We need the end section for our 630 A low-voltage busway: the piece that turns the run through a right angle and takes it through a switchboard panel on a flange. Expect 1,500 a year. It carries three phases, a full-size neutral and an earth of at least half a phase, at 400 V, 50 Hz, indoors up to 35 °C. Insulate it for 660 V, with 8 mm through air and 16 mm along surfaces. The housing may run 55 K above the room. The run is rated 40 kA for one second, 84 kA peak, with 24 kA in the earth, and this section should match. The board builder can add bar supports on his side if we tell him where. IP54 once fitted, and under 16 kg so one fitter can lift it.

On the run side our joint pack is fixed. It clamps four live blades 65 mm high at 20 mm pitch, bare for the last 48 mm, with tips 114 mm beyond the duct end. It slides between two cheeks 96 mm apart, and the earth blade lies on one of them. Joint covers use M8 screws 119 mm apart, 20 mm back from the duct end, on seats 126.6 mm apart. Hangers are M12 rods, also 119 mm apart. That end must carry 250 N, the weight of 1.5 m of run.

On the board side there are five terminals in a row square to the run: earth, N, L1, L2, L3, 100 mm apart, neutral straight out of the duct. Tips are 193 mm past the flange face, each with two M12 holes 35 mm apart and 30 mm from the tip. We have 400 x 240 mm of panel and a 170 x 145 mm space for the duct. The run's centre line can be 270 mm from the panel at most, and the duct end 190 mm from the riser's centre line.

The designer's answer:

**What 40 kA does to a bar**

The blade height fixes the bar width at 65 mm, so thickness is the choice. At 630 A, 4 mm would give 260 mm² and 2.4 A/mm², but the fault settles it. For copper without heat loss, (I/S)²t = 226² ln[(T2 + 234.5)/(T1 + 234.5)]. At full load a bar may already be at 90 °C. From there, 40 kA for one second would take a 4 mm bar to 281 °C and ruin the polyester film on it; it would bear the fault for only 0.6 s. At 5 mm, (40 000/325)²/226² is 0.297, and the bar ends at 324.5 x e^0.297 - 234.5 = 202 °C. So all four live bars are 65 x 5 mm. They weigh 9.9 kg, 2.0 kg more than at 4 mm, and the flange has to give some of that back.

The earth bar is 66 x 3 mm: 198 mm², 61% of a phase. At 24 kA it goes from 90 °C to 198 °C; at 2.5 mm it would reach 257 °C.

**A pressed stack instead of bars in air**

Bars with 8 mm air gaps would make a pack about 63 mm wide, and 8 mm of still air passes only about 3 W/m²K (0.026/0.008). Film-wrapped bars pressed together make a stack of 28.3 mm, and heat crosses 1.2 mm of film at about 170 W/m²K (0.2/0.0012). The stack wins on heat and room.

Each live bar carries 0.6 mm of polyester film, so 1.2 mm lies between phases. A 0.25 mm liner on each outer live bar makes 0.85 mm to earthed metal. The earth bar is bare and lies on the unpainted web of the left side channel.

**Turning the corner without a joint**

Two straight bars bolted at the corner would put five joints inside a closed housing. Bending a 65 mm bar edgewise on a 65 mm inside radius stretches its outer edge by 33% (32.5/97.5), too much for half-hard copper. Instead I cut each bar as an L from plate, so the elbow lies in the bar's own plane and the five bars stay parallel through it.

All other bends are ordinary brake bends, with an inside radius of one thickness. The blades fan out to 20 mm pitch beyond the duct. At the board, L3 turns off first, then L2, then L1, in steps of 25 mm. In the reverse order L1 would run into the uprights of L2 and L3. The bars are laser cut, bent, brushed round at the edges and tinned.

**Insulating an L**

Film can be wound on a straight leg but not round the corner. Two trays of 0.3 mm PEI therefore enclose each elbow, one from each face, with rims that lap 4.2 mm on the bar's edges. They replace the inner two turns, and the outer turns run on over them, so the thickness stays 0.6 mm on the faces. PEI softens at about 217 °C. Formable polyester sheet softens near 70 °C, below the 90 °C that the elbow may reach in service. The trays are thermoformed.

**A housing that closes on whatever stack it gets**

Five bars and their film can vary by about 0.8 mm either way. A box with fixed holes would leave a thin stack loose. I use two side channels whose webs bear on the stack, and two covers that tie them together. A fixture presses the webs with 8 kN, about 0.3 MPa. Self-piercing rivets then pass through the covers' holes and spread in the channel flanges, which have no holes for them. The channels' 10 mm holes for M8 screws, and 1 mm of play at each cover lip, let them follow the stack.

The 28 rivets work in a fault. I estimate that the bars push apart with 49 N a millimetre at 84 kA. Each cover takes half, so at the widest pitch a rivet sees 49/2 x 72 = 1.8 kN, and about 2.5 kN beside the inner corner. I expect them to hold 4 kN, which a pull test must show.

At this volume, extruded 6063 profiles suit channels and covers: sawn at 45°, drilled, TIG welded in pairs and powder coated with the earth contacts masked. Steel in the same walls would add about 4.5 kg and pass the mass limit.

**Ends that carry screws both ways**

The profiles are too thin to tap, so a die-cast A380 block sits on each cover at each end. It is an open tray with rims of about 2 mm, a 3 mm web and draft. Its through-tapped bosses take the housing's screws from inside and, at the joint, the joint cover's from outside. Lying barrels take the end plates. The least engagement is 20 - 8.6 = 11.4 mm, 1.4 diameters.

At the joint, two bent 3 mm plates of 5052 form the cheeks. At the board, the terminals spread 400 mm and no one-piece flange would pass over them. Two halves of 3 mm 5052 sheet come in from the sides. In 2 mm stainless steel they would weigh 0.55 kg more and bring the section to 16.3 kg, over the limit. Aluminium is not magnetic, but it conducts well, so its heating in the stray field beside the stack is to be tested.

**Keeping water out**

A 4 mm EPDM sponge strip under each cover is squeezed to 2.7 mm on the bar edges. Short rubber strips are pinched by 0.8 mm between the stack and the end plates. Sealant fills the grooves between the bars at both ends. All strips, liners and labels are die cut.

**Bought parts and order of assembly**

Bought parts are the rivets, sixteen M8 x 20 socket screws with plain and spring washers, and two M8 clinch studs with washers and nuts for the earth bar.

Weld and coat the profiles. Put shells and wraps on the live bars. Bolt the earth bar to the left channels; lay on liner, N, L1, L2, L3 and liner; close with the right channels. Add edge seals and covers, press, and rivet. Screw on the blocks, then add throat seals, side plates and flange halves. Labels and electrical tests come last.

**Check against the brief**

- Mass: to be weighed. By calculation it is about 15.75 kg, 0.25 kg under the limit, before paint, tin and sealant.
- Duct and panel room: met. The duct is 150 x 130 mm in a space of 170 x 145 mm, and the flange 360 x 210 mm on 400 x 240 mm of panel. The row of terminals is wider than the flange, so the section has to be tilted through the cut-out, which is to be tested.
- Leg lengths: met. The run's centre line is 243 mm from the panel face (at most 270 mm), and the duct end 170 mm from the riser's centre line (at most 190 mm).
- Joint pack, joint cover, hanger and terminal positions: met as drawn, each equal to the brief. Blades have 20 mm pitch and tips at 114 mm; cheeks are 96 mm apart, screws and hangers 119 mm, seats 126.6 mm; terminals have 100 mm pitch and tips at 193 mm. The brief gives no blade thickness, so the fit of 5 mm blades in the joint pack is to be tested. Two lugs side by side may not fit a 65 mm bar, so use one on each face or a link drilled to suit.
- Neutral and earth: met, 100% and 61% of a phase, for 100% and 50% asked.
- Air gap: met. The closest bare live metal is the neutral blade, 9.6 mm from the earth blade; the limit is 8 mm.
- Surface path: met at the bare ends, where at least 28 mm of film lies between bare blade and fan, against 16 mm. In the elbow it rests on the glue of the shells' 4.2 mm lap, which is to be tested. If the glue has voids, 4.2 mm is a miss, and the seam needs more film over it.
- 660 V insulation: to be tested. Where the two sleeves of a bar meet at the elbow, the shells and their glued lap insulate alone.
- Housing rise: to be tested. Loss is 3 x 630² x 0.066 mΩ/m x 0.9 m, or about 71 W. Over some 0.3 m² at 9 W/m²K that is about 26 K of the 55 K allowed, or 61 °C in a 35 °C room. The test must take in the flange, which the stray field heats.
- 40 kA for one second: not yet shown. From full load, at 90 °C, the live bars end at 202 °C by calculation, and the earth bar at 198 °C at 24 kA. IEC 60865-1 recommends at most 200 °C for bare copper, so the heating test must find the live bars at 88 °C or less, or they need more section. Whether the film bears 202 °C is to be tested.
- 84 kA peak: to be tested in the housing, and missed by the terminals alone. Their level runs are unbraced and I estimate they bear a 15 kA fault. The board builder must grip them every 100 mm.
- 250 N at the joint: screws met. Even at the blade tips, 250 x 0.284/0.1016 is 700 N on two flange screws, with 125 N of direct pull. That is 11 MPa on their 2 x 36.6 mm², where even class 4.6 steel yields at 240 MPa. Bending of the flange depends on where the fitter drills it, so that is to be tested.
- IP54: to be tested, with joint covers, cabinet, and sealant on flange and seam. The bare ends have no protection.

One more weakness stays open: some 190 N on the end of L3's 281 mm level run can bend it (200 MPa x 271 mm³/281 mm). The section must be lifted by its housing, and needs a transport brace across the terminals, which isn't in the model yet.

design.py (build123d, millimetres) builds the pieces and their assembly, and ends with product, the parts list, where each made piece names the folder of its shop programs. Its other words: bodies: what moves as one, the first standing still; joins: how the copies of a body hold; order: each copy with the way it comes from, and how far; stands: false if it is held, hung or bolted down; mounted: what a wall, door or bench holds; set: formed after fitting; part_of: the larger machine; in_place: wound, tied or threaded where it sits; yearly: how many are made in a year; spec: the ratings, loads, sizes and flows of such a product; tools: tool points with their payload; unit: two parts of one bought reducer or screw.

FILE: design.py
"""Flanged end of a 630 A sandwich busway (3P + N + PE), with a flat elbow."""
from math import radians, tan

from build123d import *


# Conductors
BAR_W, BAR_T = 65, 5  # half-hard copper; each bar bends on an inside radius of its thickness
EARTH_W, EARTH_T = 66, 3  # as wide as a wrapped bar, so that the seals bear on it too
EDGE_R, ELBOW_R = 0.4, 2
FILM = 0.6  # four layers of 125 um polyester with their adhesive
SHELL_T, LINER_T = 0.3, 0.25  # PEI round each elbow, and polyester between the live bars and earth
BAND_T, CUFF_RISE = 0.3, 20
BANDS = {1: [(x, 5) for x in range(10, 80, 10)], 2: ((32, 34), (90, 20), (150, 20)),
         3: ((29, 20), (90, 20), (205, 20))}  # pole: (x, width)
CUFFS = {1: 15, 2: 20, 3: 44}  # pole: taped length before the last bend
TERMINAL_PITCH, TIP_Z, TERMINAL_BARE = 100, 501, 68
BOLT_D, BOLT_PITCH, BOLT_DROP = 13, 35, 30  # ISO 273 holes for M12
STEP_Z, STEP_RISE = 342, 25
BLADE_PITCH, BLADE_OUT, BLADE_BARE = 20, 114, 48
FAN_START, FAN_END = 7.5, 38
EARTH_FAN_START, EARTH_KNEE_X = 6, -42
STUD_D, STUD_L, STUD_HOLE, STUD_Y = 8, 18, 9, 98  # a stud in each leg bonds the housing to the earth bar
WRAPPED = BAR_T + 2 * FILM
STACK = EARTH_T + 4 * WRAPPED + 2 * LINER_T
STACK_EDGE = BAR_W / 2 + FILM
NEUTRAL_X = EARTH_T + LINER_T + (WRAPPED - STACK) / 2

# Housing; the legs are measured along the middle of the bars
WIDTH, HEIGHT = 150, 130
LEVEL, UPRIGHT = 170, 240
WALL, WEB = 3, 2.5
SEAL_GAP = 2.7  # between stack and cover
CHANNEL_H = 2 * (STACK_EDGE + SEAL_GAP)
LIP, LIP_PLAY = 6.5, 1
BEAD_W, BEAD_H, PROFILE_R = 4.5, 2, 0.5
SCREW_X = 59.5
HANGER_D, HANGER_Y, HANGER_SEAT = 15, 75, 26  # for an M12 rod and its ISO 7089 washer
RIVET_D, RIVET_HOLE, RIVET_HEAD, RIVET_CONE = 5.3, 5.5, 8, 120
RIVET_BORE, RIVET_FLARE, RIVET_DEPTH = 3.2, 6.5, 5.2  # the skirt of a self-piercing rivet as set
BUTTON_D, BUTTON_EYE, BUTTON_H = 8.5, 4, 0.7  # the ring that it raises in the riveter's die
RIVET_X, RIVET_ROWS, BACK_RIVET_ROWS = 36, (28, HANGER_Y, 120, 165), (28, 100, 172, 244)
AXIS_Z = HEIGHT / 2
TOP_Z = AXIS_Z + UPRIGHT
SEAT = CHANNEL_H / 2  # where a cover lies on the channels
DECK = SEAT + WEB  # the cover's outer face

# End blocks
BLOCK_W, BLOCK_L, BLOCK_H = 140, 40, 25
BLOCK_RIM, BLOCK_WEB, BOSS_D, BOSS_TIE, BARREL_D = 2, 3, 14, 8, 14
DRAFT_OUT, DRAFT_IN = 1.5, 3
JOINT_SCREW_X, FLANGE_SCREW_X = 31, 17.5
THREAD, TAP_DRILL, CLEARANCE = 8, 6.8, 9  # ISO metric M8
CHANNEL_HOLE = 10  # ISO 273 coarse, so that the channels can follow the stack
TAP_DEPTH, DRILL_DEPTH = 20, 34
BARREL_Z = DECK + BLOCK_H / 2
SCREW_L, WASHER_T, LOCK_T = 20, 1.6, 2

# Sheet pieces
PLATE_T, PLATE_X, PLATE_FOOT_X, PLATE_R, PLATE_BEND_R, PLATE_SLOT = 3, 51, 19.25, 8, 4, 12
PLATE_H = 2 * (DECK + BLOCK_H)
FLANGE_W, FLANGE_D, FLANGE_T, FLANGE_R = 360, 210, 3, 10
FLANGE_SLOT, FLANGE_SLOT_X = 18, 13.5
SEAL_W, SEAL_T, SEAL_OUT = 39.5, 4, 17
TONGUE_W, TONGUE_H, TONGUE_CROWN = 35.5, 10, 5
SEAL_BUTT = 1.5  # squeeze where two strips meet in the elbow
REBATE_X = PLATE_FOOT_X  # the rebates grip both edges of the seal
FILLER_T, FILLER_H, FILLER_SQUEEZE = 4, 5, 0.8
THROAT = STACK + 2 * (FILLER_T - FILLER_SQUEEZE)
LABEL_T, WARNING, RATING, WARNING_Z, RATING_Z = 0.2, (112, 54), (118, 70), 125, 180


def step_height(pole):
    """The level runs nest, with the longest lowest."""
    return STEP_Z - AXIS_Z + (0 if pole < 0 else 3 - pole) * STEP_RISE


def route(pole, blade_short=0, tip_short=0):
    """Section (width, thickness), and middle lines to the blade (x, y) and the terminal (x, z). Pole -1 is earth, 0 neutral."""
    if pole < 0:  # its blade leans out until the tip lies on the side plate
        section, x = (EARTH_W, EARTH_T), (EARTH_T - STACK) / 2
        start, knee, tip = EARTH_FAN_START, EARTH_KNEE_X, PLATE_T - PLATE_X + EARTH_T / 2
    else:
        section, x = (BAR_W, BAR_T), NEUTRAL_X + pole * WRAPPED
        start = FAN_START
        knee = tip = (pole - 1.5) * BLADE_PITCH
    out = NEUTRAL_X + pole * TERMINAL_PITCH
    jog = [(x, step_height(pole)), (out, step_height(pole))] if pole else []
    blade = [(x, -BAR_W), (x, -LEVEL - start), (knee, -LEVEL - FAN_END), (tip, blade_short - LEVEL - BLADE_OUT)]
    return section, blade, [(x, BAR_W), *jog, (out, TIP_Z - AXIS_Z - tip_short)]


def elbow(width, level=BAR_W, upright=BAR_W):
    """The corner of a bar in its own plane."""
    half, grow = width / 2, (width - BAR_W) / 2
    with BuildSketch() as outline:
        Polygon((half, -half), (half, upright), (-half, upright), (-half, half), (-level, half), (-level, -half), align=None)
        fillet(outline.vertices().sort_by_distance((-half, half))[0], ELBOW_R - grow)
        fillet(outline.vertices().sort_by_distance((half, -half))[0], ELBOW_R + grow)
    return outline.sketch


def bar_corner(width, thick, grow=0, reach=BAR_W):
    """The elbow with its long edges rounded, grown all round."""
    with BuildPart() as body:
        extrude(elbow(width + 2 * grow, reach, reach), thick / 2 + grow, both=True)
        rims = body.edges().filter_by(Plane.XY)
        fillet(rims - rims.group_by(Axis.X)[0] - rims.group_by(Axis.Y)[-1], EDGE_R + grow)
    return body.part


def bar_run(plane, path, width, thick, grow=0):
    """A length of bar that is bent along its middle line, grown all round."""
    with BuildPart() as body:
        with BuildLine(plane) as middle:
            if len(path) > 2:
                FilletPolyline(path, radius=1.5 * thick)
            else:
                Line(path)
        with BuildSketch(Plane(middle.wire() @ 0, x_dir=plane.z_dir, z_dir=middle.wire() % 0)):
            RectangleRounded(width + 2 * grow, thick + 2 * grow, EDGE_R + grow)
        sweep(path=middle.wire())
    return body.part


def conductor(section, blade, terminal, grow=0):
    """Elbow, level leg and upright leg of a bar."""
    with BuildPart() as body:
        add(Plane.YZ.offset(blade[0][0]) * bar_corner(*section, grow))
        add(bar_run(Plane.XY, blade, *section, grow))
        add(bar_run(Plane.XZ, terminal, *section, grow))
    return body.part


STUDS = [Location((EARTH_T - STACK / 2, y, z), (0, -90, 0)) for y, z in ((STUD_Y - LEVEL, 0), (0, UPRIGHT - STUD_Y))]


def make_bar(pole):
    with BuildPart() as bar:
        add(conductor(*route(pole)))
        with BuildSketch(Plane.YZ), Locations((0, TIP_Z - AXIS_Z - BOLT_DROP)), GridLocations(BOLT_PITCH, 0, 2, 1):
            Circle(BOLT_D / 2)
        extrude(amount=4 * TERMINAL_PITCH, both=True, mode=Mode.SUBTRACT)
        if pole < 0:
            with Locations(*STUDS):
                Hole(STUD_D / 2, EARTH_T)
    return bar.part


def make_shell(layer):
    """Two trays of film enclose each elbow. The rim of layer 1 laps that of layer 0 on the bar's edges"""
    width = BAR_W + 2 * layer * SHELL_T
    with BuildPart() as shell:
        add(bar_corner(width, BAR_T, SHELL_T))
        add(bar_corner(width, BAR_T), mode=Mode.SUBTRACT)
        split(bisect_by=Plane.XY.offset(EDGE_R - BAR_T / 2))
    return shell.part


def make_wrap(pole, leg):
    """A straight sleeve of sheet film on one leg; nothing is wound round the elbow. Its inner two turns butt on the
    shells, and the outer two run on over them: those of the upright leg to its foot, slit for the level leg."""
    section, blade, terminal = route(pole, BLADE_BARE, TERMINAL_BARE)
    middle, out, z = Plane.YZ.offset(blade[0][0]), terminal[-1][0], step_height(pole)
    taped = [[(x - width / 2, z), (x + width / 2, z)] for x, width in BANDS.get(pole, ())]
    if pole in CUFFS:
        taped.append([(out - CUFFS[pole], z), (out, z), (out, z + CUFF_RISE)])
    with BuildPart() as wrap:
        add(conductor(section, blade, terminal, FILM))
        add(middle * bar_corner(BAR_W + 2 * SHELL_T, BAR_T, FILM, BAR_W + FILM))
        for path in taped:  # tape binds the film on the level runs and round their bends
            add(bar_run(Plane.XZ, path, *section, FILM + BAND_T))
        add(conductor(*route(pole)), mode=Mode.SUBTRACT)
        add(middle * bar_corner(BAR_W + 2 * SHELL_T, BAR_T, SHELL_T), mode=Mode.SUBTRACT)
        split(bisect_by=Plane.XZ.offset(STACK_EDGE + ELBOW_R), keep=Keep.TOP if leg == LEVEL else Keep.BOTTOM)
    return wrap.part.rotate(Axis.X, -90 if leg == LEVEL else 0)  # z runs along the leg


def make_liner():
    """Keeps weld seam, sawn ends and stud heads off the wraps"""
    with BuildPart() as liner:
        extrude(elbow(2 * STACK_EDGE, LEVEL + FILLER_H, UPRIGHT + FILLER_H), LINER_T)
    return liner.part


def cover_section(side):
    """Side 1 lies inside the elbow, -1 outside."""
    out, inner, bead, top = WIDTH / 2, WIDTH / 2 - WALL, WIDTH / 2 - BEAD_W, HEIGHT / 2
    with BuildSketch() as section:
        Polygon((0, SEAT), (inner, SEAT), (inner, SEAT - LIP), (out, SEAT - LIP), (out, top), (bead, top),
                (bead, top - BEAD_H), (inner, top - BEAD_H), (inner, DECK), (0, DECK), align=None)
        mirror(about=Plane.YZ)
        fillet([v for v in section.vertices() if abs(v.X) > 1], PROFILE_R)
    return section.sketch.rotate(Axis.Z, 90 - 90 * side)


def channel_section(hand):
    """The web bears on the stack; a rebate at each corner takes the edge of a seal."""
    web, tip = STACK / 2, WIDTH / 2 - WALL - LIP_PLAY
    with BuildSketch() as section:
        Polygon((web, 0), (web + WALL, 0), (web + WALL, STACK_EDGE - WEB), (REBATE_X + WALL, STACK_EDGE - WEB),
                (REBATE_X + WALL, SEAT - WEB), (tip, SEAT - WEB), (tip, SEAT), (REBATE_X, SEAT),
                (REBATE_X, STACK_EDGE), (web, STACK_EDGE), align=None)
        mirror(about=Plane.XZ)
        fillet([v for v in section.vertices() if abs(v.Y) > 1], PROFILE_R)
    return section.sketch.rotate(Axis.Z, 90 - 90 * hand)


def hole_row(screw_hole):
    """The holes (y, diameter) that a cover and a channel flange share."""
    return [(BLOCK_L / 2, screw_hole), (HANGER_Y, HANGER_D)]


def rivet_row(leg, side, hand):
    """The rivets' heads in a row on one side of a cover."""
    rows = BACK_RIVET_ROWS if (leg, side) == (UPRIGHT, -1) else RIVET_ROWS
    return [Location((hand * RIVET_X, y, side * DECK), (0, 90 - 90 * side, 0))
            for y in rows if y < leg - side * SEAT - 2 * RIVET_HEAD]


def mitred(section, leg):
    """A profile with its square end at y = 0 and its mitre at the elbow."""
    with BuildPart() as profile:
        with BuildSketch(Plane.XZ):
            add(section)
        extrude(amount=leg + HEIGHT, dir=(0, 1, 0))
        split(bisect_by=Plane((0, leg, 0), z_dir=(0, -1, -1)))
    return profile.part


def make_cover(leg, side):
    with BuildPart() as cover:
        add(mitred(cover_section(side), leg))
        for y, d in hole_row(CLEARANCE):
            with Locations((0, y)), GridLocations(2 * SCREW_X, 0, 2, 1):
                Hole(d / 2)
        with Locations(*rivet_row(leg, side, -1), *rivet_row(leg, side, 1)):
            CounterSinkHole(RIVET_HOLE / 2, RIVET_HEAD / 2, counter_sink_angle=RIVET_CONE)
    return cover.part


def channel_blank(leg, hand, earthed):
    """Before riveting: it has no rivet holes, so the stack alone sets its place."""
    with BuildPart() as channel:
        add(mitred(channel_section(hand), leg))
        for y, d in hole_row(CHANNEL_HOLE):
            with Locations((hand * SCREW_X, y)):
                Hole(d / 2)
        if earthed:
            with Locations(Plane((hand * STACK / 2, STUD_Y, 0), z_dir=(-hand, 0, 0))):
                Hole(STUD_HOLE / 2, WALL)
    return channel.part


def make_channel(leg, hand, earthed=False):
    """Each rivet spreads in the flange, and raises a ring on its unbroken back."""
    rivet = make_rivet()
    with BuildPart() as channel:
        add(channel_blank(leg, hand, earthed))
        with Locations(*rivet_row(leg, -1, hand), *rivet_row(leg, 1, hand)):
            with Locations((0, 0, -2 * WEB - BUTTON_H / 2)):
                Cylinder(BUTTON_D / 2, BUTTON_H)
                Cylinder(BUTTON_EYE / 2, BUTTON_H, mode=Mode.SUBTRACT)
            add(rivet, mode=Mode.SUBTRACT)
    return channel.part


def block_casting(screw_x):
    """A tray that is cored from both sides, with two upright bosses and two lying barrels."""
    with BuildPart() as block:
        with BuildSketch():
            RectangleRounded(BLOCK_W, 2 * BLOCK_L, 1.5)
        extrude(amount=BLOCK_H / 2, taper=DRAFT_OUT)
        split(bisect_by=Plane.XZ, keep=Keep.BOTTOM)  # the seating face is flat: a slide forms it
        with BuildSketch(Plane((0, BLOCK_L / 2, BLOCK_H / 2))) as pocket:
            Rectangle(BLOCK_W - 2 * BLOCK_RIM, BLOCK_L - 2 * BLOCK_RIM)
            with GridLocations(2 * SCREW_X, 0, 2, 1):
                Circle(BOSS_D / 2, mode=Mode.SUBTRACT)
            with GridLocations(BLOCK_W, 0, 2, 1):
                Rectangle(BOSS_D, BOSS_TIE, mode=Mode.SUBTRACT)
            fillet(pocket.vertices(), 1.5)
        extrude(amount=(BLOCK_WEB - BLOCK_H) / 2, taper=DRAFT_IN, mode=Mode.SUBTRACT)
        fillet(block.edges().filter_by_position(Axis.Z, 1, BLOCK_WEB), 0.8)
        mirror(about=Plane.XY)
        with BuildSketch(Plane.XZ), GridLocations(2 * screw_x, 0, 2, 1):
            Circle(BARREL_D / 2)
        extrude(amount=BLOCK_RIM - BLOCK_L)
    return block.part


def make_block(screw_x):
    with BuildPart() as block:
        add(block_casting(screw_x))
        with Locations((0, BLOCK_L / 2)), GridLocations(2 * SCREW_X, 0, 2, 1):
            Hole(THREAD / 2)  # tapped through: the outer half takes the screw of a joint cover
        with Locations(Plane.XZ), GridLocations(2 * screw_x, 0, 2, 1):
            Hole(TAP_DRILL / 2, DRILL_DEPTH)
            Hole(THREAD / 2, TAP_DEPTH)
    return block.part


PLATE_PATH = [(PLATE_FOOT_X, -PLATE_T / 2), (PLATE_X - PLATE_T / 2, -PLATE_T / 2), (PLATE_X - PLATE_T / 2, -BLADE_OUT)]


def make_side_plate():
    with BuildPart() as plate:
        with BuildLine() as middle:
            FilletPolyline(PLATE_PATH, radius=PLATE_BEND_R + PLATE_T / 2)
        with BuildSketch(Plane.YZ.offset(PLATE_FOOT_X)):
            Rectangle(PLATE_T, PLATE_H, align=(Align.MAX, Align.CENTER))
        sweep(path=middle.wire())
        with BuildSketch(Plane.YZ.offset(THROAT / 2)):  # a lip shuts the channel's end and pinches the throat seal
            Rectangle(PLATE_T, 2 * STACK_EDGE, align=(Align.MAX, Align.CENTER))
        extrude(amount=PLATE_FOOT_X - THROAT / 2)
        fillet(plate.edges().filter_by(Axis.X).group_by(Axis.Y)[0], PLATE_R)
        with BuildSketch(Plane.XZ), Locations((JOINT_SCREW_X, 0)), GridLocations(0, 2 * BARREL_Z, 1, 2):
            SlotOverall(PLATE_SLOT, CLEARANCE)
        extrude(amount=PLATE_T, mode=Mode.SUBTRACT)
    return plate.part


def make_flange_half():
    """The fitter drills the cabinet's fixing holes and seals the seam on site."""
    with BuildPart() as flange:
        with BuildSketch() as outline:
            Rectangle(FLANGE_W / 2, FLANGE_D, align=(Align.MIN, Align.CENTER))
            fillet(outline.vertices().group_by(Axis.X)[-1], FLANGE_R)
            Rectangle(THROAT, CHANNEL_H, mode=Mode.SUBTRACT)
            with Locations((FLANGE_SLOT_X, 0)), GridLocations(0, 2 * BARREL_Z, 1, 2):
                SlotOverall(FLANGE_SLOT, CLEARANCE, mode=Mode.SUBTRACT)
        extrude(amount=FLANGE_T)
    return flange.part


def make_edge_seal(leg, side):
    """Closed-cell sponge on the edges of the bars, at its free thickness; the cover squeezes it by a third."""
    corner = leg - side * (STACK_EDGE + SEAL_T / 2)
    with BuildPart() as seal:
        with BuildSketch() as outline:
            if leg == LEVEL:  # stands out over the fan, and fills the corner
                with Locations((0, -SEAL_OUT)):
                    Rectangle(SEAL_W, SEAL_OUT + corner + SEAL_T / 2, align=(Align.CENTER, Align.MIN))
                fillet(outline.vertices().group_by(Axis.Y)[0], SEAL_T)
            else:  # butts on the level strip; its tongue stands up through the flange
                Rectangle(SEAL_W, corner - SEAL_T / 2 + SEAL_BUTT, align=(Align.CENTER, Align.MIN))
                with BuildLine():
                    left, right = (-TONGUE_W / 2, TONGUE_CROWN - TONGUE_H), (TONGUE_W / 2, TONGUE_CROWN - TONGUE_H)
                    Polyline(right, (TONGUE_W / 2, 0), (-TONGUE_W / 2, 0), left)
                    ThreePointArc(left, (0, -TONGUE_H), right)
                make_face()
        extrude(amount=SEAL_T)
    return seal.part


def make_throat_seal():
    with BuildPart() as seal:
        Box(2 * STACK_EDGE, FILLER_H, FILLER_T, align=(Align.CENTER, Align.MIN, Align.MIN))
    return seal.part


def make_label(size):
    with BuildPart() as label:
        with BuildSketch():
            RectangleRounded(*size, 1, align=(Align.CENTER, Align.MIN))
            if size == RATING:  # cut back round the hanger holes and their washers
                with Locations((0, TOP_Z - HANGER_Y - RATING_Z)), GridLocations(2 * SCREW_X, 0, 2, 1):
                    Circle(HANGER_SEAT / 2, mode=Mode.SUBTRACT)
        extrude(amount=LABEL_T)
    return label.part


def make_screw():
    with BuildPart() as screw:
        Cylinder(6.5, 8, align=(Align.CENTER, Align.CENTER, Align.MIN))
        chamfer(screw.edges().sort_by(Axis.Z)[-1], 0.7)
        Cylinder(THREAD / 2, SCREW_L, align=(Align.CENTER, Align.CENTER, Align.MAX))
        with BuildSketch(Plane.XY.offset(8)):
            RegularPolygon(3, 6, major_radius=False)
        extrude(amount=-4.4, mode=Mode.SUBTRACT)
    return screw.part


def make_washer(bore, outside, thick, slit=0):
    with BuildPart() as washer:
        with BuildSketch():
            Circle(outside / 2)
            Circle(bore / 2, mode=Mode.SUBTRACT)
            if slit:
                Rectangle(outside, slit, align=(Align.MIN, Align.CENTER), mode=Mode.SUBTRACT)
        extrude(amount=thick)
    return washer.part


def make_stud():
    with BuildPart() as stud:
        Cylinder(STUD_D / 2, STUD_L, align=(Align.CENTER, Align.CENTER, Align.MIN))
        chamfer(stud.edges().sort_by(Axis.Z)[-1], 0.6)
    return stud.part


def make_nut():
    with BuildPart() as nut:
        with BuildSketch():
            RegularPolygon(6.5, 6, major_radius=False)
            Circle(STUD_D / 2, mode=Mode.SUBTRACT)
        extrude(amount=6.8)
    return nut.part


def make_rivet():
    """A countersunk self-piercing rivet: it passes the cover's hole, and its skirt spreads in the channel."""
    shank, head, flare = RIVET_D / 2, RIVET_HEAD / 2, RIVET_FLARE / 2
    with BuildPart() as rivet:
        with BuildSketch(Plane.XZ):
            Polygon((0, 0), (0, -WEB), (RIVET_BORE / 2, -WEB), (flare - 0.4, -RIVET_DEPTH), (flare, -RIVET_DEPTH), (shank, -WEB),
                    (shank, (shank - head) / tan(radians(RIVET_CONE / 2))), (head, 0), align=None)
        revolve(axis=Axis.Z)
    return rivet.part


# Each leg has y inward from its end and z toward the inside of the elbow.
CORNER = Location((0, 0, AXIS_Z))
LEVEL_LEG = CORNER * Rot(90, 0, 0)
JOINT_END = Location((0, -LEVEL, AXIS_Z))
FLANGE_END = Location(Plane((0, 0, TOP_Z), x_dir=(-1, 0, 0), z_dir=(0, -1, 0)))
DECKS = [(end * Rot(0, 90 - 90 * side, 0), leg, side, screw_x)
         for end, leg, screw_x in ((JOINT_END, LEVEL, JOINT_SCREW_X), (FLANGE_END, UPRIGHT, FLANGE_SCREW_X)) for side in (1, -1)]
BLOCKS = [deck * Pos(0, 0, BARREL_Z) for deck, *_ in DECKS]
SEALS = [deck * Pos(0, 0, STACK_EDGE) for deck, *_ in DECKS]
BONDS = [CORNER * stud * Pos(0, 0, EARTH_T + WALL) for stud in STUDS]
THROATS = [end * Rot(0, turn, 0) * Pos(0, -FILLER_H, STACK / 2) for end in (FLANGE_END, JOINT_END) for turn in (-90, 90)]
ELBOWS = [CORNER * Location(Plane.YZ.offset(NEUTRAL_X + pole * WRAPPED)) for pole in range(4)]
LINERS = [ELBOWS[0] * Pos(0, 0, -WRAPPED / 2 - LINER_T), ELBOWS[3] * Pos(0, 0, WRAPPED / 2)]
RIVETS = [end * place for end, leg in ((JOINT_END, LEVEL), (FLANGE_END, UPRIGHT))
          for side in (1, -1) for hand in (-1, 1) for place in rivet_row(leg, side, hand)]
SCREWS = [deck * Pos(hand * SCREW_X, BLOCK_L / 2, SEAT - WEB) * Rot(180, 0, 0) for deck, *_ in DECKS for hand in (-1, 1)]
SCREWS += [deck * Pos(hand * x, -(PLATE_T if leg == LEVEL else FLANGE_T), BARREL_Z) * Rot(90, 0, 0)
           for deck, leg, _, x in DECKS for hand in (-1, 1)]

if __name__ == "__main__":
    joint_block, flange_block = make_block(JOINT_SCREW_X), make_block(FLANGE_SCREW_X)
    side_plate, flange_half, throat_seal = make_side_plate(), make_flange_half(), make_throat_seal()
    screw, rivet, stud, nut = make_screw(), make_rivet(), make_stud(), make_nut()
    washer, lock_washer = make_washer(8.4, 16, WASHER_T), make_washer(8.4, 14.8, LOCK_T, slit=1)
    earth_lock = make_washer(8.4, 18, LOCK_T)  # conical, pressed flat by its nut
    inner_shell, outer_shell, liner = make_shell(0), make_shell(1), make_liner()
    assembly = Compound(children=[
        JOINT_END * make_cover(LEVEL, -1),  # Bottom cover-1
        FLANGE_END * make_cover(UPRIGHT, -1),  # Back cover-1
        JOINT_END * make_cover(LEVEL, 1),  # Top cover-1
        FLANGE_END * make_cover(UPRIGHT, 1),  # Front cover-1
        JOINT_END * make_channel(LEVEL, -1, earthed=True),  # Left level channel-1
        FLANGE_END * make_channel(UPRIGHT, 1, earthed=True),  # Left upright channel-1
        JOINT_END * make_channel(LEVEL, 1),  # Right level channel-1
        FLANGE_END * make_channel(UPRIGHT, -1),  # Right upright channel-1
        CORNER * make_bar(-1),  # Earth bar-1
        CORNER * make_bar(0),  # Busbar N-1
        CORNER * make_bar(1),  # Busbar L1-1
        CORNER * make_bar(2),  # Busbar L2-1
        CORNER * make_bar(3),  # Busbar L3-1
        CORNER * make_wrap(0, UPRIGHT),  # Wrap N-1
        CORNER * make_wrap(1, UPRIGHT),  # Wrap L1-1
        CORNER * make_wrap(2, UPRIGHT),  # Wrap L2-1
        CORNER * make_wrap(3, UPRIGHT),  # Wrap L3-1
        LEVEL_LEG * make_wrap(0, LEVEL),  # Level wrap N-1
        LEVEL_LEG * make_wrap(1, LEVEL),  # Level wrap L1-1
        LEVEL_LEG * make_wrap(2, LEVEL),  # Level wrap L2-1
        LEVEL_LEG * make_wrap(3, LEVEL),  # Level wrap L3-1
        *[place * inner_shell for place in ELBOWS],  # Inner shell
        *[place * Rot(180, 0, 90) * outer_shell for place in ELBOWS],  # Outer shell
        *[place * liner for place in LINERS],  # Liner
        SEALS[0] * make_edge_seal(LEVEL, 1),  # Top edge seal-1
        SEALS[1] * make_edge_seal(LEVEL, -1),  # Bottom edge seal-1
        SEALS[2] * make_edge_seal(UPRIGHT, 1),  # Front edge seal-1
        SEALS[3] * make_edge_seal(UPRIGHT, -1),  # Back edge seal-1
        *[place * joint_block for place in BLOCKS[:2]],  # Joint end block
        *[place * flange_block for place in BLOCKS[2:]],  # Flange end block
        *[JOINT_END * Rot(0, turn, 0) * side_plate for turn in (0, 180)],  # Side plate
        *[Pos(0, 0, TOP_Z) * Rot(0, 0, turn) * flange_half for turn in (0, 180)],  # Flange half
        *[place * throat_seal for place in THROATS],  # Throat seal
        Location((0, -DECK, WARNING_Z), (90, 0, 0)) * make_label(WARNING),  # Warning label-1
        Location((0, -DECK, RATING_Z), (90, 0, 0)) * make_label(RATING),  # Rating label-1
        *[place * rivet for place in RIVETS],  # Rivet
        *[place * washer for place in SCREWS],  # Washer
        *[place * Pos(0, 0, WASHER_T) * lock_washer for place in SCREWS],  # Lock washer
        *[place * Pos(0, 0, WASHER_T + LOCK_T) * screw for place in SCREWS],  # Screw
        *[CORNER * place * stud for place in STUDS],  # Earth stud
        *[place * washer for place in BONDS],  # Earth washer
        *[place * Pos(0, 0, WASHER_T) * earth_lock for place in BONDS],  # Earth lock washer
        *[place * Pos(0, 0, WASHER_T + LOCK_T) * nut for place in BONDS],  # Earth nut
    ])


def made(material, finish, *names, **more):
    return {name: {"folder": name.lower().replace(" ", "_"), "material": material, "finish": finish, **more} for name in names}


def put(copy, way, travel=60):
    return {"put": [copy], "from": [round(v, 3) for v in way], "travel": travel}


def screwed(numbers):
    return [put(f"{name}-{n}", SCREWS[n - 1].z_axis.direction, SCREW_L + 2)
            for n in numbers for name in ("Washer", "Lock washer", "Screw")]


def channel_under(rivet):
    hand = "Left" if rivet.position.X < 0 else "Right"
    return f"{hand} {'level' if abs(rivet.z_axis.direction.Z) > 0.5 else 'upright'} channel-1"


POLES = ("N", "L1", "L2", "L3")
WRAPS = ("Level wrap", "Wrap")
WELDMENTS = {"outer cover": ("Bottom cover", "Back cover"), "inner cover": ("Top cover", "Front cover"),
             "left channel": ("Left level channel", "Left upright channel"),
             "right channel": ("Right level channel", "Right upright channel")}

product = {
    "name": "Busway flanged end with flat elbow, 630 A",
    "yearly": 1500,
    "part_of": "busway run",
    "stands": False,
    "mounted": ["Flange half-1", "Flange half-2"],
    "pieces": {
        **made("aluminium 6063-T6", "#b4b6ae paint", *WELDMENTS["outer cover"], *WELDMENTS["inner cover"]),
        **made("aluminium 6063-T6", "#b4b6ae paint", *WELDMENTS["left channel"], *WELDMENTS["right channel"],
               set=True),  # the rivets form their own seats in the flanges
        **made("copper ETP", "tin", "Earth bar", *[f"Busbar {p}" for p in POLES]),
        **made("insulation winding", "#e9e6df plastic", *[f"{w} {p}" for w in WRAPS for p in POLES]),  # class B polyester
        **made("polyester film", "#e9e6df plastic", "Liner"),
        **made("PEI", "#e9e6df plastic", "Inner shell", "Outer shell", flexible=True),  # formable film that bears the bars' heat
        **made("rubber EPDM", "black rubber", "Throat seal"),
        **made("foam", "black rubber", *[f"{s} edge seal" for s in ("Top", "Bottom", "Front", "Back")]),  # EPDM sponge
        **made("aluminium A380", "#8f8688 paint", "Joint end block", "Flange end block"),
        **made("aluminium 5052-H32", "aluminium", "Side plate"),
        **made("aluminium 5052-H32", "aluminium", "Flange half"),
        **made("polyester film", "white plastic", "Warning label"),
        **made("polyester film", "#a9adb5 plastic", "Rating label"),
        "Rivet": {"bought": "countersunk self-piercing rivet 5.3x6, zinc-tin coated", "set": True, "material": "bolt steel 23MnB4",
                  "finish": "#a4a69e paint", "grams": 0.8},  # only the heads are touched up with paint
        "Washer": {"bought": "ISO7089 M8", "finish": "zinc steel"},
        "Lock washer": {"bought": "spring lock washer DIN 127 B8", "material": "spring steel", "finish": "zinc steel", "grams": 1.6},
        "Screw": {"bought": f"ISO4762 M8x{SCREW_L}", "finish": "zinc steel"},
        "Earth stud": {"bought": f"STUD M{STUD_D}x{STUD_L}", "finish": "zinc steel"},
        "Earth washer": {"bought": "ISO7089 M8", "finish": "zinc steel"},
        "Earth lock washer": {"bought": "conical spring washer DIN 6796 8", "material": "spring steel", "finish": "zinc steel", "grams": 3.1},
        "Earth nut": {"bought": "ISO4032 M8", "finish": "zinc steel"},
    },
    "bodies": {"unit": []},
    "joins": [
        *[[f"{a}-1", f"{b}-1", "weld"] for a, b in WELDMENTS.values()],  # TIG along the mitres, dressed flush
        *[[f"{w} {p}-1", f"Busbar {p}-1", "glue"] for w in WRAPS for p in POLES],  # all the film is adhesive-backed
        *[[f"{s} shell-{n}", f"Busbar {p}-1", "glue"] for s in ("Inner", "Outer") for n, p in enumerate(POLES, 1)],
        *[[f"Liner-{n}", f"Wrap {p}-1", "glue"] for n, p in ((1, "N"), (2, "L3"))],
        *[[f"Rivet-{n}", channel_under(place), "stake"] for n, place in enumerate(RIVETS, 1)],  # the skirt is spread in the flange
        *[[f"Earth stud-{n}", "Earth bar-1", "press"] for n in (1, 2)],  # clinched, flush toward the neutral
        ["Front edge seal-1", "Top edge seal-1", "glue"],  # butt joints in the elbow
        ["Back edge seal-1", "Bottom edge seal-1", "glue"],
        *[[f"Throat seal-{n}", "Liner-2", "glue"] for n in (1, 4)],  # adhesive-backed strip
        *[[f"Throat seal-{n}", "Earth bar-1", "glue"] for n in (2, 3)],
        ["Warning label-1", "Front cover-1", "glue"],
        ["Rating label-1", "Front cover-1", "glue"],
    ],
    "order": [
        *[{"group": group, "steps": [{"put": [f"{a}-1"]}, put(f"{b}-1", (0, 1, 1))]} for group, (a, b) in WELDMENTS.items()],
        *[{"group": p, "steps": [{"put": [f"Busbar {p}-1"]}, put(f"Inner shell-{n}", (1, 0, 0)), put(f"Outer shell-{n}", (-1, 0, 0)),
                                 *[{"put": [f"{w} {p}-1"], "in_place": "wound"} for w in WRAPS]]} for n, p in enumerate(POLES, 1)],
        {"group": "PE", "steps": [{"put": ["Earth bar-1"]}, *[put(f"Earth stud-{n}", (1, 0, 0)) for n in (1, 2)]]},
        {"put": ["@left channel"]},
        put("@PE", (1, 0, 0), 450),
        *[put(f"Earth {name}-{n}", (-1, 0, 0), 120) for n in (1, 2) for name in ("washer", "lock washer", "nut")],
        *[put(layer, (1, 0, 0), 450) for layer in ("Liner-1", *[f"@{p}" for p in POLES], "Liner-2", "@right channel")],
        # At both ends, a bead of sealant under the strips fills the grooves between the bars' edges
        put("Top edge seal-1", (0, -1, 1)), put("Front edge seal-1", (0, -1, 1)), put("@inner cover", (0, -1, 1), 300),
        put("Back edge seal-1", (0, 1, -1)), put("Bottom edge seal-1", (0, 1, -1)), put("@outer cover", (0, 1, -1), 300),
        # A fixture presses the webs on the stack with 8 kN (0.3 MPa). The rivets pierce the undrilled channels
        # where these then stand, and so lock the stack pressed, whatever its thickness.
        *[put(f"Rivet-{n}", place.z_axis.direction, 40) for n, place in enumerate(RIVETS, 1)],
        *[put(f"Joint end block-{n}", (0, -1, 0), 160) for n in (1, 2)],
        *[put(f"Flange end block-{n}", (0, 0, 1), 240) for n in (1, 2)],
        *screwed(range(1, 9)),  # a plate holds the blocks flush with the end; their bare seats bond both channels together
        put("Throat seal-3", (-1, 0, 0), 80), put("Throat seal-4", (1, 0, 0), 80),
        put("Side plate-1", (1, 0, 0)), put("Side plate-2", (-1, 0, 0)),
        put("Throat seal-1", (1, 0, 0), 80), put("Throat seal-2", (-1, 0, 0), 80),
        put("Flange half-1", (1, 0, 0), 100), put("Flange half-2", (-1, 0, 0), 100),
        *screwed(range(9, 17)),
        put("Warning label-1", (0, -1, 0.3), 150), put("Rating label-1", (0, -1, 0)),
    ],
    "spec": {
        "volts": 660,  # the insulation voltage; the run works at 400 V
        "amps": 630, "hz": 50, "bil_kv": 8, "watts_lost": 71, "cooling": "AN", "grams": 15750,
        # The run's rating, for 1 s from full load; 60% of it in the earth bar. The level runs above
        # the flange bear 15 kA by themselves; for more, the switchboard's bar supports grip them every 100 mm
        "ka": 40,
        "ip": 54,  # only with cabinet, joint covers and the fitter's sealant on flange and seam; the ends are open
        "loads": [{"on": "Joint end block-1", "newtons": 250, "way": [0, 0, -1]}],  # 1.5 m of the run
        "mates": [[f"{bar}-1", "lug M12"] for bar in ("Earth bar", *[f"Busbar {p}" for p in POLES])],
        # With the joint pack out, the unit is lowered and tilted so that its terminals pass the cut-out
        "swap": {"pull": [0, 0, -1], "grip": "Front cover-1", "release": "bolts", "live": False, "tools": True},
    },
}
